Visit to a university search-and-rescue team, hand-over to design.

They need a radio-controlled tracked robot with a manipulator arm. It goes into damaged buildings ahead of people, looks for victims and moves small objects. They want one this year, with no series to follow.

**Getting there**
- It passes doorways 850 mm wide.
- Stowed in their van it may be 900 mm long and 850 mm high.
- Four people carry it, so 60 kg at most.

**Driving**
- It climbs ordinary stairs, 180 mm rise and 280 mm going.
- Debris 35 mm high passes under it.
- It does at least 0.5 m/s on the flat.
- Floors are wet and the air is full of dust.

**Handling**
- With the robot on level floor, it holds 2 kg at 850 mm from the arm's base, in any direction that the arm can turn to.
- It grips objects up to 50 mm thick.

**Seeing**
- The operator needs pictures ahead, behind and at the hand.
- He must also be able to find body heat and breath.

**Power and control**
- 24 V on board, two hours at a mean draw of 200 W.
- Their 24 V, 8 A chargers and their 5 GHz control station stay in use.
- Emergency stop to ISO 13850. The arm must not drop its load, and the robot must not roll away, when the stop is pressed.

**Cost**
- Material and bought parts within 20,000 euros. Shop hours are the team's own.

**Who builds it**
- A small university machine shop. It can't pay for tooling that only a series would earn back.
- Two people put the robot together with hand tools and a bench press.

The designer's answer:

**What the stairs and the 2 kg ask**

The nosings lie √(180² + 280²) = 333 mm apart on a slope of 32.7°. I design for 69 kg, my running estimate, although the brief allows 60. Climbing then takes 69 × 9.81 × sin 32.7° = 366 N. The other cases are 2 kg at full stretch with the arm level, the whole weight on one stone under the hull or one track, and a stop in mid-lift. The last three are still to be worked out, for belly, axles and arm.

**Getting over the first riser**

The track wheels measure 240 mm over the treads, so their axles are 120 mm up. A plain track meets a 180 mm riser on its vertical face and has only friction to climb with. Even at the 900 mm limit its wheels would stand 660 mm apart, just short of two nosing pitches.

I put a driven flipper on each side, turning about the front axle. It lifts its own track onto the step, then lies forward and stretches the footprint from 570 to 921 mm, so at least two nosings always carry the robot. Folded back, it lies beside the main track. A rear pair would climb better, but the front pair already weighs about 12.7 kg.

Lifting the nose with level flippers takes 677 N × 285 / 921 = 209 N at the tips, if the centre of mass is mid-wheelbase. That is 37 N m per flipper, against 45 rated. Level flippers draw that centre forward, though, and 64 mm would use up the 45, so it must be worked out before release. A size 040 worm gearbox drives each one, and its clutch slips at 100 N m in a hard landing. The shaft's 18 mm end then sees 16 × 100 / (π × 0.018³) = 87 MPa. Trebled by the keyway's notch, that is about 260, under the 0.58 × 750 = 435 MPa at which tempered 42CrMo4 yields in shear.

**Two track motors between plates 220 mm apart**

Each brushless motor with planetary head, brake and encoder is 167 mm long, so two can't lie in line across the hull. One sits 38 mm above the axle line, the other 38 mm below. One 10 mm side plate, turned over, therefore serves both sides.

A 15 to 38 tooth chain turns 16.5 N m into 41.8 at the wheel, rated 40. The stairs need 366 / 2 × 0.103 = 19 N m. At 59 rpm and 646 mm of belt a turn, the robot does 0.64 m/s.

Except at the flipper tips, the wheels are nylon cages between aluminium discs. Polyethylene guides carry the belts between them. A pinned acetal spacer couples the front wheel to the flipper's root wheel, so one motor runs both tracks of a side.

**A shoulder that holds without power**

With estimated link masses, the level arm loads the shoulder with 9.81 × (2.73 × 0.218 + 2.56 × 0.534 + 1.90 × 0.81 + 2 × 0.957) = 53 N m. Strain-wave drives with brakes would do it, but three of them weigh heavily on a 20,000 euro budget. Catalogue worm gearboxes are cheap and lock themselves at rest, though vibration can make them creep.

A size 030 box is rated 27 N m, half of what is needed. A size 050 box would carry the load but is much bulkier. I keep size 030 and put a planetary stage inside each shoulder hub, where the space between gearbox and arm plate is free anyway. An 18-tooth sun drives the hub's 58 inner teeth through four planets on fixed pins. The motor gives 1.1 × 40 × 0.45 × 58/18 × 0.95 = 60.6 N m, and the worm wheel sees only 53 / 3.22 / 0.95 = 17 N m. The price is ten small hobbed gears.

**Elbow, wrist and grip**

- Elbow: 9.81 × (2.56 × 0.112 + 1.90 × 0.388 + 2 × 0.535) = 20.5 N m, against 27 rated.
- Wrist pitch: 9.81 × (1.90 × 0.088 + 2 × 0.235) = 6.3 N m, against 7.
- Wrist yaw: the 2 kg alone gives 2 × 9.81 × 0.201 = 3.9 N m, and the hand's own weight less than 1.9 more (all 1.90 kg of the wrist halfway out), against 6. This motor has a spring brake.
- Wrist roll: 1 N m holds 2 kg up to 51 mm off the roll axis.
- Grip: one worm turns two wheels and closes parallel fingers with at least 43 N on each pad. For 2 kg that takes a friction of 19.6 / 86 = 0.23, to be tested wet. The pads open to 62 mm.

The turret turns on a crossed roller bearing, so its gearbox's shaft carries torque only. The bearing sits on the gearbox's case, which passes the arm's tilting moment on to the pedestal.

**Making one of everything**

- Side plates are routed from 6061. Arm and flipper plates, belly and deck are flat and cut by laser. The bay's front and rear walls get one bend each.
- Nose, tail, wheel cages, cradle and hoods are sintered PA12. They need no tools, and ribs and pockets cost nothing extra. Threads that are opened often get metal inserts.
- Sleeves, rear axles and the hubs of flippers, shoulder and elbow are turned from 7075, the tip axles from C45, and the shafts of flippers, turret, shoulder and elbow from 42CrMo4. The shoulder hubs' slotted teeth need a relief groove behind them.
- The 164 rubber tread bars come in two widths, so two simple plate moulds pay off within one robot.
- Motors, gearboxes, bearings, belts, chain, drivers, packs and cameras are bought.

**Power, leads and the stop**

Four 24 V, 6 Ah packs hold 576 Wh. They sit low in the hull, in a cradle whose floor is 8 mm clear of the belly. The stop button opens a contactor in the drive supply. Spring brakes then hold tracks and yaw. On stairs each track's brake needs 19 × 15 / 38 / 25 = 0.3 N m at the motor, which the order must name. Worms alone hold the rest, which isn't enough for shoulder, elbow and wrist pitch. Computer, radio and encoders stay on.

The arm's leads run outside in loops, clipped to a rail and an arm plate. A slip ring would allow endless turning but costs money, so the turret stops at ±170°.

**Building and servicing it**

Each side plate is fitted with its drives first. Belly, nose, packs, deck and electronics bay join the two. Wheels, chains, guides and belts follow, and the arm goes on last, from the base outward. The rear axles slide 10 mm to tension the main belts, from inside the open tail. With the tail off, the fuses can be reached as well. The packs lift out under a hatch with four screws and a clamp with two, with the arm turned aside.

**Check against the brief**

Not yet in the model that follows: the parting arm and the extra brakes. Both hold up its release.

- Doorway 850 mm: met, 754 mm over the flipper tensioners.
- Stowed 900 × 850 mm: met, about 818 mm long with the axles fully back and about 715 mm high.
- 60 kg: missed. Hull 43.3, rear wheels 2.5, flippers 12.7 and arm 10.4 make about 69 kg. Flippers and steel gearing are what I trade for it. For carrying, the arm must come off at the turret bearing, with screws clear of the shoulder hubs and plugs in its leads, and the packs come out. That leaves about 69 − 10.4 − 4 × 0.88 = 55 kg, to be checked on the scales. Where the screws can go has still to be worked out, since the turret table's four lie under those hubs. Will the team take two loads? The miss stays open until they answer.
- Stairs: track torque is sufficient, 19 N m against 40; the flippers' hangs on the centre of mass; grip and balance to be tested.
- Debris 35 mm: met, 39 mm under the belly's screw heads.
- 0.5 m/s: met, 0.64.
- 2 kg at 850 mm: reach is met, with 957 mm to the grip point. Over the rear the arm must be raised about 10° to clear the stop button and aerials, which still leaves 940 mm. Straight back, where the turret's stop is in the way, it reaches over the top with the upper arm at least 25° up, which leaves about 915 mm. With its centre at the grip point, the load is within every rating on level floor, but to be tested at the elbow, because some catalogues give size 030 only about 20 N m. That is under the 20.5 needed, so the make ordered must be rated 27, or the box be larger. On a stair slope the outstretched arm would put 53 × sin 32.7° = 29 N m on the turret, over its 27, so it stays folded there. The controller enforces that from the inertial unit's tilt reading. Beyond 15°, where the turret would see 53 × sin 15° = 14 N m, it lets the arm only fold, and tracks and flippers stand still until it is folded. This lock is to be tested before the first stairs.
- 50 mm objects: met, 62.
- 24 V on board: met, with four 24 V packs side by side.
- Two hours at 200 W: 576 / 200 = 2.9 h on paper; to be tested with aged packs.
- Charger and station: the socket is fused at 10 A and the radio works at 5 GHz; the fit of the plug and the link to their station are to be tested.
- Pictures, heat and breath: three cameras, a thermal camera and a carbon dioxide sensor are fitted; detection to be tested.
- Stop to ISO 13850: missed as long as worms alone hold shoulder, elbow and wrist pitch. Since worms can creep, all three must get spring brakes too, and the arm's torques be worked out again with their weight. The elbow's brake belongs on the free end of its worm, because the wrist folds into the room behind the motor. The whole stop is then to be tested, including whether the worms creep under vibration and whether the grip, with two of them in a row, keeps its force. I must also ask whether their control station has a stop button.
- Wet and dust: the ball bearings of wheels and flippers are sealed and the belly drains. A fan that blew outward would draw dust into the bay by every gap. Mine blows inward through a foam filter stuck on the outside of the rear wall, so that air leaves by the gaps. A clogged filter is peeled off and replaced. To be tested, with the cooling.
- Assembly by two people: to be tested on the first build.
- 20,000 euros: not costed. Worm gearboxes, printed nylon and the missing slip ring serve it. Quotes must be added up, and delivery times held against this year, before anything is ordered.

design.py (build123d, millimetres) builds the pieces and their assembly, and ends with product, the parts list, where each made piece names the folder of its shop programs. Its other words: bodies: what moves as one, the first standing still; joins: how the copies of a body hold; joints: a tree, each at 0 in the pose drawn; stops: copies that meet at the end of a range; loops: pins that close a linkage; couples: gears, screws, belts and cables; rolls: how it runs on the floor; cables: drawn only; order: each copy with the way it comes from, and how far; show: about six seconds of the product at work; along: threaded on before the wire is fixed; yearly: how many are made in a year; spec: the ratings, loads, sizes and flows of such a product; drives: what moves each axis; tools: tool points with their payload. Part 1 of 5:

FILE: design.py
"""Tracked rescue robot: two main tracks, two front flippers, a folding six-axis arm with a gripper.

x is to the right, y to the rear, z up. The front axle lies over y = 0.
"""

import math
from collections import defaultdict
from contextlib import contextmanager
from functools import cache
from typing import NamedTuple

from build123d import *


# ---------------------------------------------------------------- shop sizes
PITCH = {2.5: 0.45, 3: 0.5, 4: 0.7, 5: 0.8, 6: 1, 8: 1.25, 10: 1.5}  # ISO metric coarse
CORE = {2.5: 2.05, 3: 2.5, 4: 3.3, 5: 4.2, 6: 5, 8: 6.8, 10: 8.5}  # tap drills
CLEAR = {2.5: 2.9, 3: 3.4, 4: 4.5, 5: 5.5, 6: 6.6, 8: 9, 10: 11}  # clearance holes, ISO 273
SINK = {2.5: (5, 2), 3: (6.5, 3.5), 4: (8, 4.5), 5: (10, 5.5), 6: (11, 6.5)}  # counterbores for ISO 4762: diameter, depth
KEYWAY = {3: (1.8, 1.4), 5: (3, 2.3), 6: (3.5, 2.8)}  # DIN 6885: depth in the shaft and in the hub
WASHER = {4: 0.8, 5: 1, 6: 1.6}  # thickness, ISO 7089
LARGE_WASHER = {6: (6.4, 18, 1.6), 8: (8.4, 24, 2)}  # ISO 7093: bore, outside, thickness
CLINCH = {3: (4.2, 6.3, 1.5), 4: (5.4, 7.9, 2), 6: (8.7, 11, 4)}  # self-clinching nuts: hole, body, height
LEAD_IN = 0.5  # chamfer on turned edges
SLIP = 0.04  # comes off a shaft or spigot that slides into its seat
SEAT = 0.01  # comes off a shaft that carries a bearing whose outer ring turns
PRESS = 0.02  # comes off the bore that holds such an outer ring, or an m6 pin; a thin ring takes half
BOSS_PLAY = 0.05  # round the boss of a small bought motor
END_FLOAT = 0.5  # of the wheels on their axles

# ---------------------------------------------------------------- hull
AXLE_Z = 120
HULL_HALF, SIDE_T = 120, 10
INNER = HULL_HALF - SIDE_T
HULL_H, NOSE_Y, BEVEL = 150, 118, 40
FLOOR_Z, DECK_Z = AXLE_Z - HULL_H / 2, AXLE_Z + HULL_H / 2
TRACK_PITCH = 38
WHEELBASE = 15 * TRACK_PITCH
HULL_FRONT, HULL_REAR = BEVEL - NOSE_Y, WHEELBASE + NOSE_Y - BEVEL  # ends of the flat top and bottom
EDGE_X = HULL_HALF - SIDE_T / 2  # screws into the side plates' edges
EDGE_Y = (-55, 15, 85, 240, 360, 480, 630)
DECK_Y, TRAY_Y, BELLY_Y = EDGE_Y[:3], EDGE_Y[3:], EDGE_Y[:1] + EDGE_Y[2:]
POCKETS = ((-75, 0, 38, 88), (86, 0, 64, 116), (189, 0, 94, 116), (291, 0, 94, 116), (393, -30, 62, 56), (481, 0, 82, 116), (647, 0, 42, 88))  # in the side plate: middle and size
POCKET_DEPTH = 8
NOSE_WALL, NOSE_LIP, NOSE_SCREWS = 4, 14, ((-104, 24), (-104, -24))  # the lip reaches under deck and tray and over the belly
TAIL_SCREW_X, DRAIN, DRAINS = 85, 7, ((95, 245), (100, 628))  # drain holes on each side of the belly
BELLY_T, DECK_T, TRAY_T, WALL_T, PANEL_T = 3, 5, 2, 2, 1.5
DECK_FRONT, DECK_REAR = -70, 100
BAY_Z = 335  # underside of rails and lids
RAIL_W, RAIL_T, RAIL_BEND, RAIL_END = 25, 5, 15, 612
RAIL_SCREWS = (16, 42)  # up the slope from the nose
CARRIER_SCREWS = (128, 150)
RAIL_CLIP_AT, RAIL_CLIP_W, RAIL_CLIP_T, RAIL_CLIP_PITCH = 226, 10, 3, 20  # up the right rail
RAIL_CLIP_EYES = {"trunk": (18, 0, 15), "home": (3, 21, 7), "camera": (4, 28, 7), "shoulder": (10, 39, 9)}  # cable, across and over the rail
BAR, BAR_Y = 25, (92.5, 385, 587.5)  # square cross bars
BAR_HOLLOWS = ((31, 48, 21), (85, 40, 11))  # from below on each side: middle, length, depth
BAR_TOP_HOLE, BAR_END_HOLE, LID_SCREW_X, WALL_SCREW_X = -5, 6, 85, 60
LID_SCREW_Y = 6  # from a bar's middle
LID_SEAL = (BAR_Y[2] - BAR_Y[0] + BAR, RAIL_T, 3)  # foam on the rails' inner edges
PANEL_Y, PANEL_Z, PANEL_LAP = (50, 205, 445, 600), 68, 12  # bay side screws, from the axle line
WALL_FOOT, WALL_HALF, WALL_BEND = 20, 119, 2  # bulkhead and rear wall
HARNESS_HOLES, GROMMET_HOLE = ((-72, 264), (84, 268)), 35  # x and z in the bulkhead
GLAND_BORES = ({"trunk": (18, -3, -3), "lamps": (3, -2, 12)}, {"shoulder": (10, 2, -4), "camera": (4, -7, 3), "home": (3, -2, 10)})  # cable, x and z in each hole
GLAND_L = 10
TRAY_HOLE, LEAD_HOLE, LEAD_HOLE_Z = (0, 478), 12, 16  # and the rear camera's in the rear wall
FAN, FAN_PITCH, FAN_T, FAN_AT = 60, 50, 15, (-60, 262)
FAN_FILTER = (66, 6)  # foam over the fan's slots: width and thickness
FAN_SLOTS = ((0, 54), (9, 50), (18, 38))  # off the middle, and length
STOP_AT, ISOLATOR_AT, AERIAL_AT = (-55, 470), (20, 440), ((-85, 550), (-35, 550))  # on the rear lid
ISOLATOR_PITCH = 40
LID_FITTINGS = {"Reset button": (12, 5, 18, 0, 500), "Charge socket": (20, 8, 16, 60, 535)}  # thread, height, depth, and x, y on the rear lid

# ---------------------------------------------------------------- tracks and wheels
RUNGS, TIP_ROWS = 17, 16  # tread rows in one turn of a cage wheel and of a tip wheel
WHEEL_R, TIP_R = RUNGS * TRACK_PITCH / math.tau, TIP_ROWS * TRACK_PITCH / math.tau  # at the belt's cords
BELT_T, TREAD_H, TREAD_BASE, TREAD_L, BLOCKS = 4, 15, 4, 20, 4
BLOCK_L, BLOCK_GAP, BLOCK_DRAFT = 16, 4, 8
LUG_W, LUG_H, LUG_ROOT, LUG_TIP = 51, 9, 18, 12
MAIN_X, MAIN_W, MAIN_ROWS = 192, 100, 47
FLIPPER_X, FLIPPER_W, FLIPPER_ROWS = 299, 82, 35
FLIPPER_DROP, FLIPPER_PHASE = 18, 4  # degrees under level; its first row from the root wheel's top
DRUM_W, RIM_W, RUNG_D = 80, 14, 14
RIM_BORE, RUNG_BORE = 166, 7.5
TIE_D, TIE_BORE, TIE_EDGE = 10, 6, 0.2  # drawn tube, only deburred so that its ends keep their faces
WHEEL_TUBE, WHEEL_TUBE_BORE, DISC_PILOT_L = 70, 67, 4  # keeps a wheel's two bearings in line
DISC_D, DISC_T, DISC_BOSS, DISC_BOSS_H, DISC_BOLTS = 176, 6, 76, 16, 162
DISC_WINDOW, DISC_WINDOWS, DRIVE_PCD = 48, 156, 88
DRIVE_PIN, DRIVE_PIN_L, DRIVE_PIN_PCD, DRIVE_PIN_HOLE = 8, 35, 92, 7.95
WHEEL_BEARING, BEARING_SET = (45, 68, 12), 2  # 6909, and how far it lies under the disc's face
SHAFT_BEARING, SEAL_W = (25, 37, 7), 5  # 6805
TIP_BEARING = (15, 32, 9)  # 6002
SPACER_D, SPACER_W = 104, FLIPPER_X - MAIN_X - DRUM_W
FLANGE_D, FLANGE_T, AXLE_NECK, SLEEVE_BORE, AXLE_BORE = 92, 8, 52, 34, 36
AXLE_FLANGE, AXLE_SPIGOT, AXLE_WEB = 76, 42, 4  # rear axle; the floor of its bore, from the hull
AXLE_CLAMP, AXLE_CLAMP_END = (38, 58, 18), 26  # its nut inside the hull, and how far that reaches to the rear
AXLE_SLIDE, MOTOR_SLIDE, BOSS_SEAT = (-3, 7), (-5, 7), 3  # how far they slide to the rear, to tension belt and chain; depth for the motor's boss
WHEEL_STOP = MAIN_X - DRUM_W / 2 + BEARING_SET - HULL_HALF  # shoulder of sleeve and axle, from the hull
GUIDE_T, GUIDE_IN, GUIDE_GAP = 10, 34, 56
GUIDE_POSTS = tuple((y, z) for y in (130, 350) for z in (-45, 45))
POST_D, POST_SPIGOT, POST_BORE, GUIDE_PLAY = 17, 14, 8.5, 0.5
JACK, JACK_Y, JACK_PITCH = (15, 44, 15), WHEELBASE + 41, 28
CHAIN_X, CHAIN_PITCH, ROLLER, TOOTH_W = 137, 9.525, 6.35, 5.3  # chain 06B
PINION_TEETH, CHAIN_TEETH, CHAIN_LINKS, MOTOR_Z = 15, 38, 62, 38
GUARD_GAP, GUARD_H, GUARD_WALL, GUARD_ROOM = 5, 28.5, 2.5, 7  # chain guard: a spanner passes under it; its room from the pitch line
GUARD_FEET = ((380, 7), (431, -17))

# ---------------------------------------------------------------- flippers
PLATE_X, PLATE_T, ROOT_R, PLATE_TIP_R = 355, 10, 68, 62
HUB_X, HUB_D, HUB_BARREL, HUB_L, HUB_PCD = 344, 90, 40, 24, 60
HUB_TAPER, HUB_SEAT = 1 / 10, 24  # the shaft's end, and the diameter from which its keyway is measured
PLATE_WINDOWS, PLATE_WINDOW = ((52, 128), (156, 199), (231, 296)), 40  # from and to, and their width
PLATE_EDGE_HOLES = (260, 300, 340)
WASHER_D, WASHER_T = 32, 5.5
TIP_FLANGE_R, TIP_HALF, DISH_R, DISH_Z, TIP_WEB, TIP_PCD = 97, 49.5, 60, 35, 4, 76
TIP_HUB_D, TIP_HUB_HALF, TIP_NECK, TIP_SLOT = 40, 38, 20, 12
FRAME, FRAME_SCREWS = (96, 75, 12), (64, 52)  # tensioner frame and its screw pattern
SLIDER, SLIDER_X, SLIDER_SINK = (50, 32, 12), 9, (18.5, 6)  # the block in it, its middle from the tip axle, and its counterbore
FLIPPER_POSTS, FLIPPER_GUIDE_X = (140, 215), 327


# ---------------------------------------------------------------- bought drives
class Gearbox(NamedTuple):
    """A catalogue worm gearbox: the output turns about z, the worm lies along x at y = centres."""
    centres: float
    foot: float  # from the output to the foot and to both ends
    top: float
    half: float  # half the width
    hub_half: float
    hub: float
    bore: float
    key: float
    spigot: float
    pcd: float  # four M6 on each side
    reach: float  # from the output to the motor flange
    flange: float
    pattern: float
    screw: float
    pilot: float
    cap: float
    ratio: int
    clutch: float = 0  # how far the springs and the ring nut of a slip clutch stand out


class Motor(NamedTuple):
    """A planetary gear motor: its face lies on z = 0 and its shaft points to +z."""
    d: float
    head: float
    can: float
    brake: float
    encoder: float
    shaft: float
    out: float
    boss: float
    pcd: float
    screw: float
    key: tuple = ()  # width, middle and length; without one the shaft has a flat


class WormMotor(NamedTuple):
    """A self-locking worm gear motor: its face lies on z = 0, its shaft points down and its can toward +x."""
    box: tuple
    nose: float
    holes: tuple
    screw: float
    can: tuple
    boss: float
    shaft: float
    out: float
    socket: tuple  # place and direction
    key: tuple = ()


class Slewing(NamedTuple):
    """A bolted crossed roller bearing: the inner ring is tapped, and screws pass through the outer one."""
    bore: float
    outside: float
    width: float
    inner_pcd: float
    outer_pcd: float
    screw: float
    count: int

    def inner_holes(self, z):
        return ring(self.inner_pcd, self.count, 0, z)

    def outer_holes(self, z):
        return ring(self.outer_pcd, self.count, 180 / self.count, z)


ARM_BOX = Gearbox(30, 40, 57, 28, 31.5, 25, 14, 5, 55, 65, 55, 54, 43, 4, 44, 30, 40)
FLIPPER_BOX = Gearbox(40, 50, 71.5, 36.5, 39, 30, 18, 6, 60, 75, 70, 68, 56, 5, 58, 40, 60, 14)
ARM_FEET = (54, 44)  # tapped M6 in the foot and the top of a size 030 gearbox
ADAPTER_T, ADAPTER_PILOT = 8, 2
ARM_MOTOR = Motor(42, 50, 67, 0, 20, 8, 22, 25, 32, 4)
SHOULDER_MOTOR = ARM_MOTOR._replace(head=41.5)  # its head has one stage less
FLIPPER_MOTOR = Motor(45, 44, 67, 0, 14, 10, 28, 26, 35, 4)
TRACK_MOTOR = Motor(57, 55, 76, 24, 12, 15, 32, 30, 47, 5, (5, 21, 20))
YAW_MOTOR = Motor(32, 44, 38, 16, 14, 10, 28, 17, 26, 3, (3, 19, 14))
PITCH_MOTOR = WormMotor((66, 44, 32), 22, (40, 32), 4, (31, 50), 25.9, 10, 16, ((32, 22, 12), (0, 1, 0)), (3, -8.5, 14))
ROLL_MOTOR = WormMotor((46, 32, 22), 14.5, (33, 18), 3, (21, 27), 10, 6, 14, ((-14.5, 0, 11), (-1, 0, 0)))
GRIP_MOTOR = WormMotor((46, 32, 25), 14.5, (33, 18), 3, (24.4, 31), 10, 6, 14, ((-14.5, 0, 12), (-1, 0, 0)))

# ---------------------------------------------------------------- arm
TURRET_Y = 18
PEDESTAL, PEDESTAL_Y, PEDESTAL_TOP, PEDESTAL_SCREWS = (146, 100, 38), 10, 8, (128, 60)
LAMP_X, LAMP_Z, LAMP_D, LAMP_BAR_T, LAMP_SCREW_X, LAMP_SINK = 27, 218, 26, 14, 62, 6
RING_T, DISC_H, TABLE, TABLE_CORNER = 10, 10, (90, 84, 10), 20
SLEW = Slewing(35, 95, 15, 45, 83, 4, 8)
RING_RIM, TURRET_SEAT, TURRET_KEY = 2, 22, 6  # the rim that centres the bearing; the shaft's end in the disc
TURRET_RANGE, STOP_PIN, STOP_PIN_OUT = 170, (8, 35), 14.5  # at each end a screw head on the disc meets a pin in the cross bar
STOP_PIN_Z = 324.5
TABLE_SCREWS, HOME_AT = (72, 40), (39, -31)
MAGNET, MAGNET_TURN, MAGNET_Z = (10, 3), 204, 8  # in the right shoulder hub's rim
UPPER_ARM, UPPER_ARM_RISE = 422, 27
FOREARM, FOREARM_RISE = 300, 22.5
LINK_X, LINK_T, LINK_R, LINK_WAIST = 58, 6, 35, 27
LINK_HUB_T, LINK_PCD = 21, 50
WIDE_WASHER = (5.5, 18, 2)  # ISO 7094, on the ends of the shoulder and elbow shafts
STAGE_MODULE, SUN_TEETH, PLANET_TEETH, PLANETS = 1, 18, 20, 4  # a planetary stage inside each shoulder hub
TOOTH_LEAD_IN = 1  # chamfer on the ends of its teeth, which slide into mesh
STAGE_BACKLASH, PLANET_W, PLANET_PLAY, HUB_GAP = 0.04, 10, 0.5, 1  # off each tooth; a planet's width and the room on each side of it; from hub to carrier
RING_ADDENDUM, RING_RELIEF, HUB_WEB = 0.8, (61, 2), 8.5  # the hub's inner teeth, the groove that they run out in, and the wall behind it
HUB_BEARING, HUB_BEARING_SET, HUB_BEARING_STOP = (12, 24, 6), 0.2, 21  # 6901, how far it lies under the plate, and its shoulder's bore
SUN_SHANK, SUN_COLLAR, SUN_TIE = 30, 15, (5, 135)  # a shoulder shaft's length in the gearbox, its collar, and the threaded rod through both
PLANET_FLANGE, PLANET_BOSS, PLANET_RECESS = (78, 4.5), 52, 3  # planet carrier: its flange, its boss in the hub, and its depth for the gearbox's spigot
PLANET_BEARING, PLANET_BEARING_WALL = (6, 10, 9), 0.5  # HK0609 to DIN 618, and its drawn shell
HUB_HOLE, HUB_HOLES = 18, 47  # to lighten the hubs
LINK_POSTS, LINK_POST_D = (150, 220, 290), 14
LINK_WINDOW = 28
CLIP_BORE, CLIP_T, CLIP_EYE = 30, 6, (20, 23)  # harness clip; its eye, along and off the plate from the screw
TRUNK_D, CABLE_TIE = 18, (3.6, 1.2)
TRUNK_TIES = {"hull": ((74, -44, 267), (0.85, 0.35, 0.4)), "upper arm": ((80, 96, 416), (0, 0.65, 0.76))}  # each tie's middle, and the trunk's way through it
FORE_T, FORE_ROOT_R, FORE_HALF, FORE_WAIST, FORE_TIP_R = 5, 42, 19, 200, 24
FORE_WINDOWS = ((68, 41, 40), (140, 29, 28), (226, 66, 22))  # middle, length, width
FORE_POSTS, FORE_POST_D = ((100, -12), (180, -8)), 12
WRIST_BEARING, WRIST_FLANGE, WRIST_COLLAR = (17, 26, 5), 28, 19.5  # F6803, and the shoulder for its inner ring
WRIST_SEAT = WRIST_BEARING[1] - PRESS / 2
PITCH_SWING = 136.5  # to each side of the forearm's line
PITCH_REACH, PITCH_WALL = 52, 8  # the pitch block is a fork round the yaw motor: from its axis to its front wall
FORK_HALF, FORK_H, FORK_CHEEK, FORK_HUB = 25, 36, 4, 12
FORK_LUG, FORK_LUG_R, BRACKET_SCREW_X, BRACKET_SCREW_PITCH = 47, 6, 41, 16  # on its right, for the sensor bracket
HOUSING_D, HOUSING_L, HOUSING_T, HOUSING_SCREWS = 32, 30, 5, (36, 27)  # yaw bearings' housing
HOUSING_PILOT, HOUSING_RECESS = (33, 1.5), (29, 5)  # diameter, depth
SPINDLE_D, SPINDLE_T, SPINDLE_PCD, SPINDLE_PILOT = 28, 6, 22, 15  # the yaw spindle's flange
CRADLE_T, CRADLE_Y, CRADLE_FOOT, CRADLE_DROP = 5, 24, 7, 19  # roll cradle: back, half its depth, foot, and from the yaw axis to its underside
ROLL_BEARING, ROLL_SEAT, ROLL_RELIEF, ROLL_HUB = Slewing(10, 43, 5, 16, 35, 2.5, 6), 1, (29, 1.5), (21, 3)
SNIFFER_X, SNIFFER_Z, SNIFFER_D, SNIFFER_PITCH = 14, -8, 30, 14  # from the yaw axis
HEAD_CAMERA, HEAD_CAMERA_AT, CAMERA_PITCH = (54, 22, 40), (82, -35), 44  # its middle in x and z, from the yaw axis
THERMAL, THERMAL_AT, THERMAL_PITCH = (12, 20, 36), (144, -43), 20
BRACKET_T, BRACKET_W, BRACKET_Z = 8, 5, -76
HOOD, CAMERA, BEZEL = (60, 34, 30), (24, 26, 24), (19, 4)
HOOD_SLEEVE, HOOD_PAD = (10, 20), (20, 20, 3)
FOAM_SQUEEZE = 0.3

# ---------------------------------------------------------------- hand: z = 0 on top of its bridge
BRIDGE_W, BRIDGE_H, BRIDGE_Y, BRIDGE_T, BRIDGE_SCREW_X = 56, 32, (-11, 10, 20), 4, 20
BRIDGE_NECK = (24, 16)  # its width under the roll hub, and how far down it is full width
HAND_PLATE, HAND_PLATE_Y = (70, 56, 10), -6
PALM_Z, PALM_T, PALM_SCREW_X = -BRIDGE_H - HAND_PLATE[2], 12, 28
INNER_PIVOT, OUTER_PIVOT = (21, -71), (51, -53)
CRANK, CRANK_DROP, CRANK_R, CRANK_T, CRANK_PLAY = 30, 35, 7, 4, 0.2
PIVOT, PIVOT_PLAY, DOG_R, DOG = 5, 0.05, 8, 3
WORM_Y, WORM_MODULE, WORM_STARTS, WORM_TEETH = -16, 1, 2, 26
WORM_BACKLASH, WHEEL_BACKLASH = 0.2, 0.05
WORM_R = INNER_PIVOT[0] - WORM_MODULE * WORM_TEETH / 2
WORM_HUB, WORM_JOURNAL, WORM_SET_Z, WORM_THREAD = 14, 6, -39, (-82.5, -54)
WORM_CHAMFER = 2.5  # both ends of the thread, to below its root, so that it runs out without a feather edge
WORM_FACE = 2 * (-WORM_Y - PALM_T / 2 - CRANK_PLAY - CRANK_T)
KEEPER_Z, KEEPER_T, KEEPER_W, KEEPER_SCREW_X = -83, 5, 18, 4.5
FINGER_BAR, FINGER_KNEE, FINGER_TIP = (8.5, 20.5), -57, (-13, -71, -100)  # from the finger's inner pivot
KNUCKLES, KNUCKLE_R, KNUCKLE_H = (-51, -68), 6, 2.5  # two ribs on its back
JAW, JAW_SCREWS, JAW_SCREW_SEAT = (28, 40, 5), (-79, -93), 2.5
GEAR_COVER, GEAR_COVER_GAP, GEAR_COVER_Y, GEAR_COVER_RIB = (56, 2, 25), 14, -23.5, (14, 1.5, 6)  # a leaf before each worm wheel
GEAR_COVER_FOOT, GEAR_COVER_SCREW_X = (10, 3), 16
PAD_T = 2

# ---------------------------------------------------------------- supply and electronics
PACK, PACK_Y, CRADLE_WALL = (160, 55, 50), 311, 3
PACK_GAP, PACK_RISE = 8, 12  # air between the belly and the cradle's floor, and that floor's top
PACK_POST_X, PACK_FEET, PACK_FOOT_T, PACK_PLAY = 90, (140, 132), 5, 0.5
CLAMP_W, CLAMP_T, PACK_PAD = 36, 3, (110, 32, 5)
BATTERY_WAY = (200, 124)
# name: length, width, height, and x, y of its middle
BELLY_UNITS = {"Flipper driver": (74, 52, 17, 0, 130), "Inertial unit": (36, 30, 12, 0, 200), "Track driver": (130, 56, 25, 0, 485),
               "Contactor": (60, 44, 58, -44, 594), "Fuse box": (70, 44, 36, 48, 594)}
TRAY_UNITS = {"Computer": (112, 104, 36, -30, 190), "Arm driver": (64, 46, 17, 66, 404), "Trunk terminals": (64, 46, 32, -66, 400),
              "Converter": (64, 40, 32, -66, 466), "Radio": (70, 40, 22, -63, 528)}
# The boxes on the arm: size, screw, and each keyed socket as diameter, place and direction
ARM_UNITS = {"Junction box": ((40, 36, 28), 4, {"trunk": (22, (-20, 0, 15), (-1, 0, 0)), "wrist": (18, (0, 0, 28), (0, 0, 1)), "forearm": (10, (0, 0, 0), (0, 0, -1)),
                                                "head": (9, (20, -10, 16), (1, 0, 0)), "thermal": (9, (20, 10, 16), (1, 0, 0))}),
             "Forearm driver": ((40, 36, 14), 4, {"feed": (10, (0, 0, 0), (0, 0, -1)), "elbow": (10, (8, 18, 7), (0, 1, 0)), "pitch": (10, (8, -18, 7), (0, -1, 0))}),
             "Wrist driver": ((32, 30, 22), 3, {"feed": (18, (0, 0, 22), (0, 0, 1)), "yaw": (8, (6, -15, 12), (0, -1, 0)), "roll": (8, (-11, 15, 12), (0, 1, 0)),
                                                "gas": (8, (0, 15, 12), (0, 1, 0)), "grip": (8, (11, 15, 12), (0, 1, 0))})}
JUNCTION_AT, SOCKET_H = FORE_WINDOWS[1][0], 1.5  # on the forearm, from the elbow
UNIT_EAR = 6  # from a unit's case to its screws
BOARD, BOARD_HOLES, BOARD_AT, BOARD_T, STANDOFF = (90, 90), (80, 80), (63, 500), 1.6, 8
LAMP_BOARD, LAMP_BOARD_HOLES, LAMP_BOARD_TURN, LAMP_BOARD_AT = (66, 28), 56, 40, (30, 46)  # from the carrier's lower screw
HEADERS = {"supply": (-28, 28), "fan": (-8, 37), "lamps": (10, 37), "home": (28, 28), "stop": (-37, -8), "reset": (-37, -23),
           "contactor": (-20, -38), "bus": (4, -38), "link": (22, -38)}  # plugs on the controller board
LAMP_HEADERS, HEADER_H = {"lamp feed": (17, 0), "white": (-17, 6), "amber": (-17, -6)}, 7
CARRIER_T, CARRIER_BOSS = 4, 6
REAR_CAMERA_Y = 614
ANGLE_SENSOR, ANGLE_SENSOR_PITCH = (40, 22, 9), 28  # between the flipper shafts' ends

UP, DOWN = (Align.CENTER, Align.CENTER, Align.MIN), (Align.CENTER, Align.CENTER, Align.MAX)


# ================================================================ worked-out sizes
def sin(degrees):
    return math.sin(math.radians(degrees))


def cos(degrees):
    return math.cos(math.radians(degrees))


def centres(r1, r2, straight):
    """Distance of two wheels whose loop is `straight` longer than their two half circles."""
    c = straight / 2
    for _ in range(8):
        a = math.asin((r1 - r2) / c)
        c = (straight - 2 * a * (r1 - r2)) / 2 / math.cos(a)
    return c


def sprocket_r(teeth):
    return CHAIN_PITCH / 2 / sin(180 / teeth)


FLIPPER_L = centres(WHEEL_R, TIP_R, TRACK_PITCH * (FLIPPER_ROWS - (RUNGS + TIP_ROWS) / 2))
CHAIN_L = centres(sprocket_r(CHAIN_TEETH), sprocket_r(PINION_TEETH), CHAIN_PITCH * (CHAIN_LINKS - (CHAIN_TEETH + PINION_TEETH) / 2))
MOTOR_Y = WHEELBASE - math.sqrt(CHAIN_L**2 - MOTOR_Z**2)
CHAIN_TURN = math.degrees(math.atan2(MOTOR_Z, MOTOR_Y - WHEELBASE))
MAIN_LOOP, FLIPPER_LOOP = (WHEEL_R, WHEEL_R, WHEELBASE), (WHEEL_R, TIP_R, FLIPPER_L)
NOSE_TOP = AXLE_Z + HULL_H / 2 - BEVEL
RAIL_KNEE = BAY_Z - NOSE_TOP - NOSE_Y  # y where the rail's underside levels off
TRACK_R = BELT_T / 2 + TREAD_H  # from the cords to the ground
CRADLE_H = PACK_RISE + 2 * PACK[2] + PACK_PAD[2] * (1 - FOAM_SQUEEZE)
WALL_H = BAY_Z - DECK_Z - TRAY_T
TURRET_Z = DECK_Z + DECK_T + PEDESTAL[2] + ARM_BOX.half  # the turret gearbox's middle
SLEW_Z = TURRET_Z + ARM_BOX.half + RING_T
TABLE_Z = SLEW_Z + SLEW.width + DISC_H
SHOULDER_Z = TABLE_Z + TABLE[2] + ARM_BOX.foot
HUB_NOSE = LINK_X - LINK_HUB_T - ARM_BOX.hub_half
RING_TEETH = SUN_TEETH + 2 * PLANET_TEETH
PLANET_PCD = STAGE_MODULE * (SUN_TEETH + PLANET_TEETH)
PLANET_X = LINK_X - HUB_WEB - PLANET_PLAY - PLANET_W  # the planets' inner faces
PLANET_PIN = (PLANET_BEARING[0], PLANET_X + PLANET_W - ARM_BOX.half - PLANET_RECESS)
HUB_BEARING_X = LINK_X - HUB_BEARING_SET - HUB_BEARING[2]
ELBOW_END = LINK_X + LINK_T + LINK_HUB_T
FINGER_SPAN = (OUTER_PIVOT[0] - INNER_PIVOT[0], OUTER_PIVOT[1] - INNER_PIVOT[1])
WORM_LEAD = math.pi * WORM_MODULE * WORM_STARTS
WORM_HELIX = math.degrees(math.atan(WORM_LEAD / (math.tau * WORM_R)))


# ================================================================ features that many pieces share
def ring(diameter, count, start=0, z=0):
    return [Pos(diameter / 2 * cos(start + 360 * k / count), diameter / 2 * sin(start + 360 * k / count), z) for k in range(count)]


def grid(across, along, z=0):
    return [Pos(i * across / 2, j * along / 2, z) for i in ((-1, 1) if across else (0,)) for j in ((-1, 1) if along else (0,))]


def facing(origin, normal, x_dir=None):
    """The place on a face at origin, with its z along the face's normal."""
    return Plane(origin=origin, x_dir=x_dir, z_dir=normal).location


def drilled(spots, d, depth):
    with Locations(list(spots)):
        Cylinder(d / 2, depth, align=DOWN, mode=Mode.SUBTRACT)


def tapped(spots, d, depth):
    """Blind threads, with the tap drill's room below them."""
    drilled(spots, d, depth)
    drilled(spots, CORE[d], depth + 3 * PITCH[d])


def counterbored(spots, d, depth):
    drilled(spots, CLEAR[d], depth)
    drilled(spots, *SINK[d])


def revolved(*section):
    """Adds the body of revolution of a half section (radius, z)."""
    with BuildSketch(Plane.XZ) as half:
        Polygon(*section, align=None)
    revolve(half.sketch, axis=Axis.Z)


def turned(start, outside, inside=None, lead_in=LEAD_IN):
    """Adds a stepped body from z = start; a step is (diameter, the z where it ends). Outer corners get their lead-in."""
    def stairs(steps):
        return [Vector(d / 2, z) for (d, end), begin in zip(steps, [start] + [z for _, z in steps]) for z in (begin, end)]

    corners, section = stairs(outside) + stairs(inside or [(0, outside[-1][1])])[::-1], []
    for before, here, after in zip(corners[-1:] + corners, corners, corners[1:] + corners[:1]):
        into, out = here - before, after - here
        if here.X and into.cross(out).Z > 0:
            size = min(lead_in, into.length / 3, out.length / 3)
            section += [here - into.normalized() * size, here + out.normalized() * size]
        else:
            section.append(here)
    revolved(*[(p.X, p.Y) for p in section])


def centre_hole(z):
    """For the tailstock, in the shaft's end at z."""
    with Locations(facing((0, 0, z), (0, 0, -z))):
        Cone(1.5, 0, 1.5, align=UP, mode=Mode.SUBTRACT)


def groove(z, width, floor):
    """A circlip groove from z upward."""
    with BuildSketch(Plane.XY.offset(z)) as cut:
        Circle(floor)
        Circle(floor / 2, mode=Mode.SUBTRACT)
    extrude(cut.sketch, amount=width, mode=Mode.SUBTRACT)


def inside_corners(sketch):
    face = sketch.faces()[0]
    return [v for v in face.vertices() if sum(face.is_inside(Vector(v) + p.position) for p in ring(0.4, 36, 3)) > 19]


def key_seat(d, key, z):
    return facing((d / 2 - KEYWAY[key][0], 0, z), (1, 0, 0), (0, 0, 1))


def shaft_keyway(d, key, z, length):
    with BuildSketch(Plane(key_seat(d, key, z))) as slot:
        SlotOverall(length, key)
    extrude(slot.sketch, amount=key, mode=Mode.SUBTRACT)


def hub_keyway(d, key):
    Box(d / 2 + KEYWAY[key][1], key, 400, align=(Align.MIN, Align.CENTER, Align.CENTER), mode=Mode.SUBTRACT)


def loop_face(r1, r2, c):
    """The face inside a loop round two circles, at x = 0 and x = c."""
    a = math.degrees(math.asin((r1 - r2) / c))
    p, q = Vector(r1 * sin(a), r1 * cos(a)), Vector(c + r2 * sin(a), r2 * cos(a))
    p2, q2 = Vector(p.X, -p.Y), Vector(q.X, -q.Y)
    return Face(Wire([Edge.make_line(p2, q2), Edge.make_three_point_arc(q2, (c + r2, 0), q), Edge.make_line(q, p), Edge.make_three_point_arc(p, (-r1, 0), p2)]))


def along_loop(s, r1, r2, c, turn1=None, turn2=None):
    """The place s along such a loop, clockwise from the top of the first circle, with its x pointing outward. turn: the way along it in one turn of each circle."""
    turn1, turn2 = turn1 or math.tau * r1, turn2 or math.tau * r2
    a = math.degrees(math.asin((r1 - r2) / c))
    run, wrap = c * cos(a), turn2 * (0.5 - a / 180)
    if s < run:
        return Rot(Z=90 - a) * Pos(r1, -s)
    if s < run + wrap:
        return Pos(c, 0) * Rot(Z=90 - a - (s - run) * 360 / turn2) * Pos(r2, 0)
    if s < 2 * run + wrap:
        return Pos(c, 0) * Rot(Z=a - 90) * Pos(r2, run + wrap - s)
    return Rot(Z=a - 90 - (s - 2 * run - wrap) * 360 / turn1) * Pos(r1, 0)


def gear_face(module, teeth, backlash, addendum=1, dedendum=1.25):
    """Involute teeth of 20 degrees; one tooth points along +x."""
    pitch = module * teeth / 2
    base, tip, root = pitch * cos(20), pitch + addendum * module, pitch - dedendum * module
    involute = lambda r: math.tan(math.acos(base / r)) - math.acos(base / r)
    half = lambda r: math.degrees((math.pi * module - 2 * backlash) / (4 * pitch) + involute(pitch) - involute(max(r, base)))
    point = lambda r, angle: Vector(r * cos(angle), r * sin(angle))
    radii, step, edges = [root + (tip - root) * k / 5 for k in range(6)], 360 / teeth, []
    for k in range(teeth):
        rise, fall = [point(r, k * step - half(r)) for r in radii], [point(r, k * step + half(r)) for r in radii[::-1]]
        edges += [Edge.make_spline(rise), Edge.make_three_point_arc(rise[-1], point(tip, k * step), fall[0]), Edge.make_spline(fall),
                  Edge.make_three_point_arc(fall[-1], point(root, (k + 0.5) * step), point(root, (k + 1) * step - half(root)))]
    return Face(Wire(edges))


def sprocket_face(teeth):
    """ISO 606 teeth for the 06B chain; one gap points along +x."""
    pitch, seat, flank, span = sprocket_r(teeth), 0.505 * ROLLER + 0.05, 0.12 * ROLLER * (teeth + 2), 70 - 45 / teeth
    middle = Vector(pitch, 0)
    end = middle + Vector(-cos(span), sin(span)) * seat
    centre = middle + Vector(-cos(span), sin(span)) * (seat + flank)
    on, tip = (centre + (end - centre).rotate(Axis.Z, math.degrees(way / flank)) for way in (1.6, 3.2))
    flip = lambda p: Vector(p.X, -p.Y)
    gap = [Edge.make_three_point_arc(flip(tip), flip(on), flip(end)), Edge.make_three_point_arc(flip(end), (pitch - seat, 0), end),
           Edge.make_three_point_arc(end, on, tip), Edge.make_line(tip, flip(tip).rotate(Axis.Z, 360 / teeth))]
    return Face(Wire([edge.rotate(Axis.Z, 360 * k / teeth) for k in range(teeth) for edge in gap]))


# ================================================================ hull
def hull_outline(front, rear):
    top, face = HULL_H / 2, HULL_H / 2 - BEVEL
    return [(front, -face), (front + BEVEL, -top), (rear - BEVEL, -top), (rear, -face), (rear, face), (rear - BEVEL, top), (front + BEVEL, top), (front, face)]


def boss_seat():
    """The slot in which the track motor's boss slides."""
    front, rear = MOTOR_SLIDE
    with BuildSketch() as seat:
        with Locations((MOTOR_Y + (front + rear) / 2, MOTOR_Z)):
            SlotCenterToCenter(rear - front, TRACK_MOTOR.boss + 0.1)
    return seat.sketch


@cache
def make_side_plate():
    """x along the hull from the front axle, z outward. The left plate is the right one upside down."""
    with BuildPart() as plate:
        with BuildSketch():
            Polygon(*hull_outline(-NOSE_Y, WHEELBASE + NOSE_Y), align=None)
            Circle(FLIPPER_BOX.spigot / 2, mode=Mode.SUBTRACT)
            with Locations((WHEELBASE + sum(AXLE_SLIDE) / 2, 0)):  # slots, to tension track and chain
                SlotCenterToCenter(AXLE_SLIDE[1] - AXLE_SLIDE[0], AXLE_SPIGOT + 0.1, mode=Mode.SUBTRACT)
            with Locations((MOTOR_Y + sum(MOTOR_SLIDE) / 2, MOTOR_Z)):
                SlotCenterToCenter(MOTOR_SLIDE[1] - MOTOR_SLIDE[0], TRACK_MOTOR.shaft + 3, mode=Mode.SUBTRACT)
                with Locations(ring(TRACK_MOTOR.pcd, 4, 45)):
                    SlotCenterToCenter(MOTOR_SLIDE[1] - MOTOR_SLIDE[0], CLEAR[TRACK_MOTOR.screw], mode=Mode.SUBTRACT)
        extrude(amount=SIDE_T)
        extrude(boss_seat(), amount=BOSS_SEAT, mode=Mode.SUBTRACT)
        with BuildSketch():
            for y, z, length, height in POCKETS:
                with Locations((y, z)):
                    RectangleRounded(length, height, 10)
        extrude(amount=POCKET_DEPTH, mode=Mode.SUBTRACT)
        drilled(ring(FLIPPER_BOX.pcd, 4, 45, SIDE_T), CLEAR[6], SIDE_T)
        drilled([Pos(y, z, SIDE_T) for y, z in NOSE_SCREWS], CLEAR[5], SIDE_T)
        drilled([Pos(y, z, SIDE_T) for y, z in GUIDE_POSTS], 8, SIDE_T)
        drilled([Pos(JACK_Y, 0) * p for p in grid(0, JACK_PITCH, SIDE_T)], 5, SIDE_T)
        drilled([Pos(y, z, SIDE_T) for y in PANEL_Y for z in (-PANEL_Z, PANEL_Z)] + [Pos(*at, SIDE_T) for at in GUARD_FEET], 4, SIDE_T)
        for up in (-1, 1):
            tapped([facing((y, up * HULL_H / 2, SIDE_T / 2), (0, up, 0)) for y in EDGE_Y], 5, 12)
            tapped([facing((s * cos(45) - NOSE_Y, up * (HULL_H / 2 - BEVEL + s * sin(45)), SIDE_T / 2), (-1, up, 0)) for s in RAIL_SCREWS], 5, 9)
    return plate.part


NOSE_BOSSES = [facing((s * INNER, y, z), (s, 0, 0)) for s in (-1, 1) for y, z in NOSE_SCREWS]
TAIL_BOSSES = [facing((x, HULL_FRONT + NOSE_LIP / 2, up * HULL_H / 2), (0, 0, up)) for up in (-1, 1) for x in (-TAIL_SCREW_X, TAIL_SCREW_X)]


def hull_end(bosses):
    """A ribbed shell with bosses for heat-set inserts. The origin is on the axle."""
    top, face, slant = HULL_H / 2, HULL_H / 2 - BEVEL, NOSE_WALL * math.tan(math.radians(22.5))
    outer = [(-NOSE_Y, face), (HULL_FRONT, top), (HULL_FRONT + NOSE_LIP, top)]
    inner = [(NOSE_WALL - NOSE_Y, face - slant), (HULL_FRONT + slant, top - NOSE_WALL), (HULL_FRONT + NOSE_LIP, top - NOSE_WALL)]
    with BuildPart() as shell:
        for upper, half, mode in ((outer, INNER, Mode.ADD), (inner, INNER - NOSE_WALL, Mode.SUBTRACT)):
            with BuildSketch(Plane.YZ):
                Polygon(*[(y, -z) for y, z in upper], *upper[::-1], align=None)
            extrude(amount=half, both=True, mode=mode)
        with BuildSketch(*[Plane.YZ.offset(x) for x in (-INNER / 2, 0, INNER / 2)]):  # ribs
            Polygon((-NOSE_Y, -face), (HULL_FRONT, -top), (HULL_FRONT, top), (-NOSE_Y, face), align=None)
        extrude(amount=NOSE_WALL / 2, both=True)
        with Locations(bosses):
            Cylinder(6.5, 16, align=DOWN)
        drilled(bosses, 6, 16)
    return shell.part


@cache
def make_nose():
    return hull_end(NOSE_BOSSES)


@cache
def make_tail():
    """Its screws pass through tray and belly, so that it comes off with the tracks on.."""
    return hull_end(TAIL_BOSSES)


def tail_screws(z):
    return [Pos(0, HULL_REAR - NOSE_LIP / 2) * p for p in grid(2 * TAIL_SCREW_X, 0, z)]


def unit_screws(length, width, height, x, y, z=0):
    return [Pos(x, y) * p for p in grid(length + 2 * UNIT_EAR, 0, z)]


def edge_screws(stations, z):
    return [Pos(x, y, z) for x in (-EDGE_X, EDGE_X) for y in stations]


SENSOR_STAND = Pos(-WALL_T / 2, 0) * Rot(Z=-90)


def stand_feet(z):
    return [Pos(0, WALL_FOOT - 7) * p for p in grid(ANGLE_SENSOR_PITCH, 0, z)]


def belly_studs(z=0):
    """For the electric units and the sensor stand, and for the battery cradle."""
    return [p for unit in BELLY_UNITS.values() for p in unit_screws(*unit, z)] + [SENSOR_STAND * p for p in stand_feet(z)], [Pos(0, PACK_Y) * p for p in grid(*PACK_FEET, z)]


@cache
def make_belly():
    """Flush studs leave its underside smooth. The origin is under the front axle.."""
    with BuildPart() as belly:
        with BuildSketch():
            with Locations((0, WHEELBASE / 2)):
                RectangleRounded(2 * HULL_HALF, HULL_REAR - HULL_FRONT, 2)
        extrude(amount=BELLY_T)
        drilled(edge_screws(BELLY_Y, BELLY_T) + tail_screws(BELLY_T), CLEAR[5], BELLY_T)
        drilled([Pos(s * x, y, BELLY_T) for x, y in DRAINS for s in (-1, 1)], DRAIN, BELLY_T)
        drilled(sum(belly_studs(BELLY_T), []), 4, BELLY_T)
    return belly.part


@cache
def make_deck():
    with BuildPart() as deck:
        with BuildSketch():
            with Locations((0, (DECK_FRONT + DECK_REAR) / 2)):
                RectangleRounded(2 * HULL_HALF, DECK_REAR - DECK_FRONT, 2)
            with Locations((0, TURRET_Y)):
                RectangleRounded(100, 68, 8, mode=Mode.SUBTRACT)  # under the pedestal's hollow
        extrude(amount=DECK_T)
        drilled(edge_screws(DECK_Y, DECK_T), CLEAR[5], DECK_T)
        drilled([Pos(0, PEDESTAL_Y) * p for p in grid(*PEDESTAL_SCREWS, DECK_T)], CLEAR[6], DECK_T)
    return deck.part


def wall_feet(z=0):
    """Screws through the feet of bulkhead and rear wall, which both point into the bay."""
    return [[Pos(0, y) * p for p in grid(2 * LID_SCREW_X, 0, z)] for y in (BAR_Y[0] + BAR / 2 + WALL_FOOT - 7, BAR_Y[2] - BAR / 2 - WALL_FOOT + 7)]


def tray_nuts(z=0):
    """Self-clinching nuts, by their thread."""
    return {3: [Pos(*BOARD_AT) * p for p in grid(*BOARD_HOLES, z)],
            4: [p for unit in TRAY_UNITS.values() for p in unit_screws(*unit, z)] + sum(wall_feet(z), []),
            6: [Pos(0, REAR_CAMERA_Y) * p for p in grid(ARM_FEET[1], 0, z)]}


@cache
def make_tray():
    """Carries the electronics."""
    with BuildPart() as tray:
        with BuildSketch():
            with Locations((0, (DECK_REAR + 0.5 + HULL_REAR) / 2)):
                RectangleRounded(2 * HULL_HALF, HULL_REAR - DECK_REAR - 0.5, 2)
            with Locations((0, PACK_Y)):
                RectangleRounded(*BATTERY_WAY, 10, mode=Mode.SUBTRACT)
            with Locations(TRAY_HOLE):
                Circle(GROMMET_HOLE / 2, mode=Mode.SUBTRACT)
            with Locations(TRAY_UNITS["Computer"][3:], BOARD_AT):  # air passes under computer and board
                RectangleRounded(70, 46, 8, mode=Mode.SUBTRACT)
        extrude(amount=TRAY_T)
        drilled(edge_screws(TRAY_Y, TRAY_T) + tail_screws(TRAY_T), CLEAR[5], TRAY_T)
        for d, spots in tray_nuts(TRAY_T).items():
            drilled(spots, CLINCH[d][0], TRAY_T)
    return tray.part


def on_slope(s, x=0):
    """The place on a rail's top, s up the slope from the nose; its y points uphill."""
    return Pos(x, -NOSE_Y, NOSE_TOP) * Rot(X=45) * Pos(0, s, RAIL_T)


@cache
def make_rail():
    with BuildPart() as rail:
        with BuildSketch(Plane.YZ) as side:
            knee = (RAIL_KNEE - RAIL_T * math.tan(math.radians(22.5)), BAY_Z + RAIL_T)
            Polygon((-NOSE_Y, NOSE_TOP), (RAIL_KNEE, BAY_Z), (RAIL_END, BAY_Z), (RAIL_END, BAY_Z + RAIL_T), knee,
                    (-NOSE_Y - RAIL_T * sin(45), NOSE_TOP + RAIL_T * cos(45)), align=None)
            fillet(side.vertices().sort_by_distance((RAIL_KNEE, BAY_Z, 0))[0], RAIL_BEND)
            fillet(side.vertices().sort_by_distance((*knee, 0))[0], RAIL_BEND + RAIL_T)
        extrude(amount=RAIL_W / 2, both=True)
        drilled([on_slope(s) for s in RAIL_SCREWS] + [Pos(0, y + BAR_TOP_HOLE, BAY_Z + RAIL_T) for y in BAR_Y], CLEAR[5], RAIL_T)
        drilled([on_slope(s) for s in CARRIER_SCREWS] + [on_slope(RAIL_CLIP_AT) * p for p in grid(0, RAIL_CLIP_PITCH)], 4, RAIL_T)
    return rail.part


@cache
def make_rail_clip():
    """The turret's cables snap into it, so that only what lies above rails and cross bar swings with the arm.."""
    reach = max(x for _, x, _ in RAIL_CLIP_EYES.values())
    with BuildPart() as clip:
        with BuildSketch(Plane.XZ):
            Rectangle(reach, 2 * RAIL_CLIP_T, align=Align.MIN)
            for d, x, z in RAIL_CLIP_EYES.values():
                with Locations((x, z)):
                    Circle(d / 2 + 2.5)
            for d, x, z in RAIL_CLIP_EYES.values():
                with Locations((x, z)):
                    Circle(d / 2, mode=Mode.SUBTRACT)
                    Rectangle(0.7 * d, d + 2, align=(Align.CENTER, Align.MIN), mode=Mode.SUBTRACT)
        extrude(amount=RAIL_CLIP_W / 2, both=True)
        with BuildSketch():
            SlotCenterToCenter(RAIL_CLIP_PITCH, 12, rotation=90)
        extrude(amount=RAIL_CLIP_T)
        drilled(grid(0, RAIL_CLIP_PITCH, RAIL_CLIP_T), CLEAR[4], RAIL_CLIP_T)
    return clip.part


BAR_STOP = facing((0, -BAR / 2, STOP_PIN_Z - BAY_Z), (0, -1, 0))


@cache
def make_cross_bar():
    with BuildPart() as bar:
        Box(2 * HULL_HALF, BAR, BAR, align=DOWN)
        tapped([Pos(x, BAR_TOP_HOLE) for x in (-EDGE_X, EDGE_X)], 5, 10)
        tapped(grid(2 * LID_SCREW_X, 2 * LID_SCREW_Y), 4, 10)
        tapped([facing((s * HULL_HALF, BAR_END_HOLE, -BAR / 2), (s, 0, 0)) for s in (-1, 1)], 4, 10)
        drilled([facing((x, BAR / 2, -BAR / 2), (0, 1, 0)) for x in (-WALL_SCREW_X, WALL_SCREW_X)], 4, BAR)
        drilled([BAR_STOP], STOP_PIN[0] - PRESS, BAR)
        for x, length, depth in BAR_HOLLOWS:
            with BuildSketch(Plane.XY.offset(-BAR)), Locations(grid(2 * x, 0)):
                RectangleRounded(length, BAR - 6, 6)
            extrude(amount=depth, mode=Mode.SUBTRACT)
    return bar.part


def bay_screws():
    return [(y, AXLE_Z + PANEL_Z) for y in PANEL_Y] + [(y + BAR_END_HOLE, BAY_Z - BAR / 2) for y in BAR_Y]

@cache
def make_bay_side():
    """x along the hull, y up from the floor."""
    low, front = DECK_Z - PANEL_LAP, 0.5 - NOSE_Y - NOSE_TOP
    with BuildPart() as panel:
        with BuildSketch() as flat:
            Polygon((front + low, low), (HULL_REAR, low), (HULL_REAR, DECK_Z), (RAIL_END, BAY_Z), (front + BAY_Z, BAY_Z), align=None)
            fillet(flat.vertices().sort_by_distance((RAIL_KNEE, BAY_Z, 0))[0], 2 * RAIL_BEND)
            fillet([v for v in flat.vertices() if v.Y < low + 1 or v.X > RAIL_END - 1], 2)
            with Locations(bay_screws()):
                Circle(CLEAR[4] / 2, mode=Mode.SUBTRACT)
        extrude(amount=PANEL_T)
    return panel.part


def bent_angle(height, half):
    """Adds a wall on y = 0 whose foot points to +y."""
    with BuildSketch(Plane.YZ) as side:
        Polygon((0, 0), (WALL_FOOT, 0), (WALL_FOOT, WALL_T), (WALL_T, WALL_T), (WALL_T, height), (0, height), align=None)
        fillet(side.vertices().sort_by_distance((WALL_T, WALL_T, 0))[0], WALL_BEND)
        fillet(side.vertices().sort_by_distance((0, 0, 0))[0], WALL_BEND + WALL_T)
    extrude(side.sketch, amount=half, both=True)


@cache
def make_sensor_stand():
    """Holds an angle sensor before each flipper shaft's end.."""
    with BuildPart() as stand:
        bent_angle(HULL_H / 2 + ANGLE_SENSOR[1] / 2, ANGLE_SENSOR[0] / 2 + 1)
        drilled([facing((x, 0, HULL_H / 2), (0, -1, 0)) for x in (-ANGLE_SENSOR_PITCH / 2, ANGLE_SENSOR_PITCH / 2)] + stand_feet(WALL_T), CLEAR[4], WALL_T)
    return stand.part


def bay_wall(openings):
    """openings is a sketch in x and height."""
    with BuildPart() as wall:
        bent_angle(WALL_H, WALL_HALF)
        extrude(Plane.XZ * openings, amount=WALL_T, dir=(0, 1, 0), mode=Mode.SUBTRACT)
        drilled([facing((x, 0, WALL_H - BAR / 2), (0, -1, 0)) for x in (-WALL_SCREW_X, WALL_SCREW_X)], CLEAR[4], WALL_T)
        drilled([Pos(x, WALL_FOOT - 7, WALL_T) for x in (-LID_SCREW_X, LID_SCREW_X)], CLEAR[4], WALL_T)
    return wall.part


@cache
def make_bulkhead():
    base = DECK_Z + TRAY_T
    with BuildSketch() as openings:
        with Locations((ARM_BOX.centres, TURRET_Z - base)):
            Circle(ARM_MOTOR.d / 2 + 2)
        with Locations([(x, z - base) for x, z in HARNESS_HOLES]):
            Circle(GROMMET_HOLE / 2)
        with GridLocations(12, 0, 9, 1), Locations((0, 24)):  # air outlet
            SlotOverall(22, 5, rotation=90)
    return bay_wall(openings.sketch)


def fan_grille():
    """Slots too narrow for a finger, and the fan's screw holes."""
    with BuildSketch() as grille:
        for row, length in FAN_SLOTS:
            with Locations({(0, row), (0, -row)}):
                SlotOverall(length, 6)
        with Locations(grid(FAN_PITCH, FAN_PITCH)):
            Circle(CLEAR[4] / 2)
    return grille.sketch


@cache
def make_fan_guard():
    """On the fan's inner side.."""
    with BuildPart() as guard:
        with BuildSketch():
            RectangleRounded(FAN, FAN, 4)
            add(fan_grille(), mode=Mode.SUBTRACT)
        extrude(amount=PANEL_T)
    return guard.part


@cache
def make_rear_wall():
    """It stands turned half round, so that its x is the robot's -x.."""
    base = DECK_Z + TRAY_T
    with BuildSketch() as openings:
        with Locations((-FAN_AT[0], FAN_AT[1] - base)):
            add(fan_grille())
        with Locations((0, LEAD_HOLE_Z)):
            Circle(LEAD_HOLE / 2)
    return bay_wall(openings.sketch)


def lid_screws(first, z=0):
    return [Pos(x, y, z) for x in (-LID_SCREW_X, LID_SCREW_X) for y in (BAR_Y[first] + LID_SCREW_Y, BAR_Y[first + 1] - LID_SCREW_Y)]


LID_W = 2 * EDGE_X - RAIL_W - 2 * LID_SEAL[2] * (1 - FOAM_SQUEEZE)


@cache
def make_battery_hatch():
    front, rear = BAR_Y[0] - BAR / 2, BAR_Y[1] - 0.25
    with BuildPart() as hatch:
        with BuildSketch():
            with Locations((0, (front + rear) / 2)):
                RectangleRounded(LID_W, rear - front, 3)
        extrude(amount=PANEL_T)
        drilled(lid_screws(0, PANEL_T), CLEAR[4], PANEL_T)
    return hatch.part


@cache
def make_rear_lid():
    front, rear = BAR_Y[1] + 0.25, BAR_Y[2] + BAR / 2
    with BuildPart() as lid:
        with BuildSketch():
            with Locations((0, (front + rear) / 2)):
                RectangleRounded(LID_W, rear - front, 3)
        extrude(amount=PANEL_T)
        drilled(lid_screws(1, PANEL_T) + [Pos(*ISOLATOR_AT) * p for p in grid(ISOLATOR_PITCH, 0, PANEL_T)], CLEAR[4], PANEL_T)
        drilled([Pos(*STOP_AT, PANEL_T)], 22.3, PANEL_T)  # IEC 60947-5-1 panel hole
        drilled([Pos(*ISOLATOR_AT, PANEL_T)], 26, PANEL_T)
        drilled([Pos(*at, PANEL_T) for at in AERIAL_AT], 6.5, PANEL_T)  # the aerials' M6 studs
        for d, _, _, x, y in LID_FITTINGS.values():
            drilled([Pos(x, y, PANEL_T)], d + 0.2, PANEL_T)
    return lid.part


@cache
def make_battery_cradle():
    """Holds four packs, two on two, on a floor that a dent in the belly doesn't reach.."""
    length, width, height = PACK[0] + 2 * PACK_PLAY, 2 * (PACK[1] + PACK_PLAY), CRADLE_H
    with BuildPart() as cradle:
        with BuildSketch():
            RectangleRounded(length + 2 * CRADLE_WALL, width + 2 * CRADLE_WALL, CRADLE_WALL)
            with Locations(grid(2 * PACK_POST_X - 2, 0)):
                RectangleRounded(16, 14, 4)
        extrude(amount=height)
        with BuildSketch():
            with Locations(grid(*PACK_FEET)):
                RectangleRounded(16, 20, 4)
        extrude(amount=PACK_FOOT_T)
        Box(length, width, PACK_GAP, align=UP, mode=Mode.SUBTRACT)
        with Locations((0, 0, PACK_RISE)):
            Box(length, width, height, align=UP, mode=Mode.SUBTRACT)
        with BuildSketch(Plane.XZ):  # finger room
            with Locations((0, height)):
                RectangleRounded(110, 160, 15)
        extrude(amount=width, both=True, mode=Mode.SUBTRACT)
        with BuildSketch(Plane.YZ):  # ways for the packs' leads
            with Locations([(y, height) for y in (-PACK[1] / 2, PACK[1] / 2)]):
                RectangleRounded(26, 180, 6)
        extrude(amount=length, both=True, mode=Mode.SUBTRACT)
        drilled(grid(*PACK_FEET, PACK_FOOT_T), CLEAR[4], PACK_FOOT_T)
        drilled(grid(2 * PACK_POST_X, 0, height), 6, 14)  # heat-set inserts
    return cradle.part


@cache
def make_battery_clamp():
    with BuildPart() as clamp:
        with BuildSketch():
            RectangleRounded(2 * PACK_POST_X + 16, CLAMP_W, 5)
        extrude(amount=CLAMP_T)
        drilled(grid(2 * PACK_POST_X, 0, CLAMP_T), CLEAR[5], CLAMP_T)
    return clamp.part


def lamp_board_place():
    return Pos(*LAMP_BOARD_AT) * Rot(Z=LAMP_BOARD_TURN)


@cache
def make_board_carrier():
    """Holds the lamp board on the left rail; the origin is its lower screw."""
    span = CARRIER_SCREWS[1] - CARRIER_SCREWS[0]
    bosses = [lamp_board_place() * p for p in grid(LAMP_BOARD_HOLES, 0, CARRIER_T + CARRIER_BOSS)]
    with BuildPart() as carrier:
        with BuildSketch():
            with Locations((0, span / 2)):
                RectangleRounded(16, span + 14, 6)
            with Locations(lamp_board_place()):
                RectangleRounded(LAMP_BOARD[0] + 2, LAMP_BOARD[1] + 2, 4)
        extrude(amount=CARRIER_T)
        with Locations(bosses):
            Cylinder(3.75, CARRIER_BOSS, align=DOWN)
        drilled(bosses, 2.3, CARRIER_T + CARRIER_BOSS)
        drilled([Pos(0, y, CARRIER_T) for y in (0, span)], CLEAR[4], CARRIER_T)
    return carrier.part


def bare_board(size, holes):
    with BuildPart() as board:
        with BuildSketch():
            Rectangle(*size)
        extrude(amount=BOARD_T)
        drilled(grid(*holes, BOARD_T), 3.2, BOARD_T)
    return board.part


@cache
def make_lamp_board():
    return bare_board(LAMP_BOARD, (LAMP_BOARD_HOLES, 0))


@cache
def make_controller_board():
    return bare_board(BOARD, BOARD_HOLES)


# ================================================================ axles, wheels and tracks
def clip_z(wheel_x):
    """Where the circlip lies behind the wheel at wheel_x, from the hull."""
    return wheel_x + DRUM_W / 2 - BEARING_SET + END_FLOAT - HULL_HALF


SLEEVE_END, SLEEVE_SPIGOT = HUB_X - 2 - HULL_HALF, 7


@cache
def make_sleeve():
    """The fixed front axle: the wheels turn on it and the flipper shaft in it. z = 0 at the hull.."""
    seat, width = SHAFT_BEARING[1] - PRESS / 2, SHAFT_BEARING[2]
    with BuildPart() as sleeve:
        turned(-SLEEVE_SPIGOT, [(FLIPPER_BOX.spigot - SLIP, 0), (FLANGE_D, FLANGE_T), (AXLE_NECK, WHEEL_STOP), (WHEEL_BEARING[0] - SEAT, SLEEVE_END)],
               [(seat, width - SLEEVE_SPIGOT), (SLEEVE_BORE, SLEEVE_END - width - SEAL_W), (seat, SLEEVE_END)])
        groove(clip_z(FLIPPER_X), 1.85, 42.5)  # DIN 471, 45
        drilled(ring(FLIPPER_BOX.pcd, 4, 45, FLANGE_T), CLEAR[6], FLANGE_T)
    return sleeve.part


AXLE_END = MAIN_X + DRUM_W / 2 + 4 - HULL_HALF


@cache
def make_rear_axle():
    """z = 0 at the hull. The screw that clamps it lies in its bore, behind the plug.."""
    with BuildPart() as axle:
        turned(0.5 - SIDE_T, [(AXLE_SPIGOT, 0), (AXLE_FLANGE, FLANGE_T), (AXLE_NECK, WHEEL_STOP), (WHEEL_BEARING[0] - SEAT, AXLE_END)])
        groove(clip_z(MAIN_X), 1.85, 42.5)  # DIN 471, 45
        drilled([Pos(0, 0, AXLE_END)], AXLE_BORE, AXLE_END - AXLE_WEB)
        chamfer(axle.edges().group_by(Axis.Z)[-1].sort_by(SortBy.RADIUS)[0], LEAD_IN)
        drilled([Pos(0, 0, AXLE_WEB)], CLEAR[10], AXLE_WEB + SIDE_T)
    return axle.part


@cache
def make_axle_clamp():
    """The nut of that screw."""
    length, _, thick = AXLE_CLAMP
    with BuildPart() as clamp:
        with Locations((AXLE_CLAMP_END - length / 2, 0)):
            Box(*AXLE_CLAMP, align=UP)
        fillet(clamp.edges().filter_by(Axis.Z), 8)
        drilled([Pos(0, 0, thick)], 10, thick)
        drilled([facing((AXLE_CLAMP_END, 0, JACK[2] / 2), (1, 0, 0))], 6, AXLE_CLAMP_END)
    return clamp.part


@cache
def make_jack_block():
    """Its screw, whose head faces the tail, draws the rear axle back.."""
    with BuildPart() as block:
        Box(*JACK, align=UP)
        fillet(block.edges().filter_by(Axis.Z), 2)
        drilled(grid(0, JACK_PITCH, JACK[2]), CLEAR[5], JACK[2])
        drilled([facing((-JACK[0] / 2, 0, JACK[2] / 2), (-1, 0, 0))], CLEAR[6], JACK[0])
    return block.part


SHAFT_X = INNER - FLIPPER_BOX.half + FLIPPER_BOX.hub_half  # the flipper shaft's shoulder, on the gearbox
SHAFT_INSIDE = -2 * FLIPPER_BOX.hub_half - FLIPPER_BOX.clutch  # the other end of the gearbox's hollow shaft
SHAFT_START = SHAFT_INSIDE - 5
SHAFT_WAIST = (19, 10, HUB_X - SHAFT_X - 17, 8)  # between the journals: diameter, from, to, and its ramps
SHAFT_KEYS = ((FLIPPER_BOX.bore, FLIPPER_BOX.key, -FLIPPER_BOX.hub_half, 50), (HUB_SEAT, 6, HUB_X + HUB_L / 2 - SHAFT_X, 20))  # shaft, key, middle, length
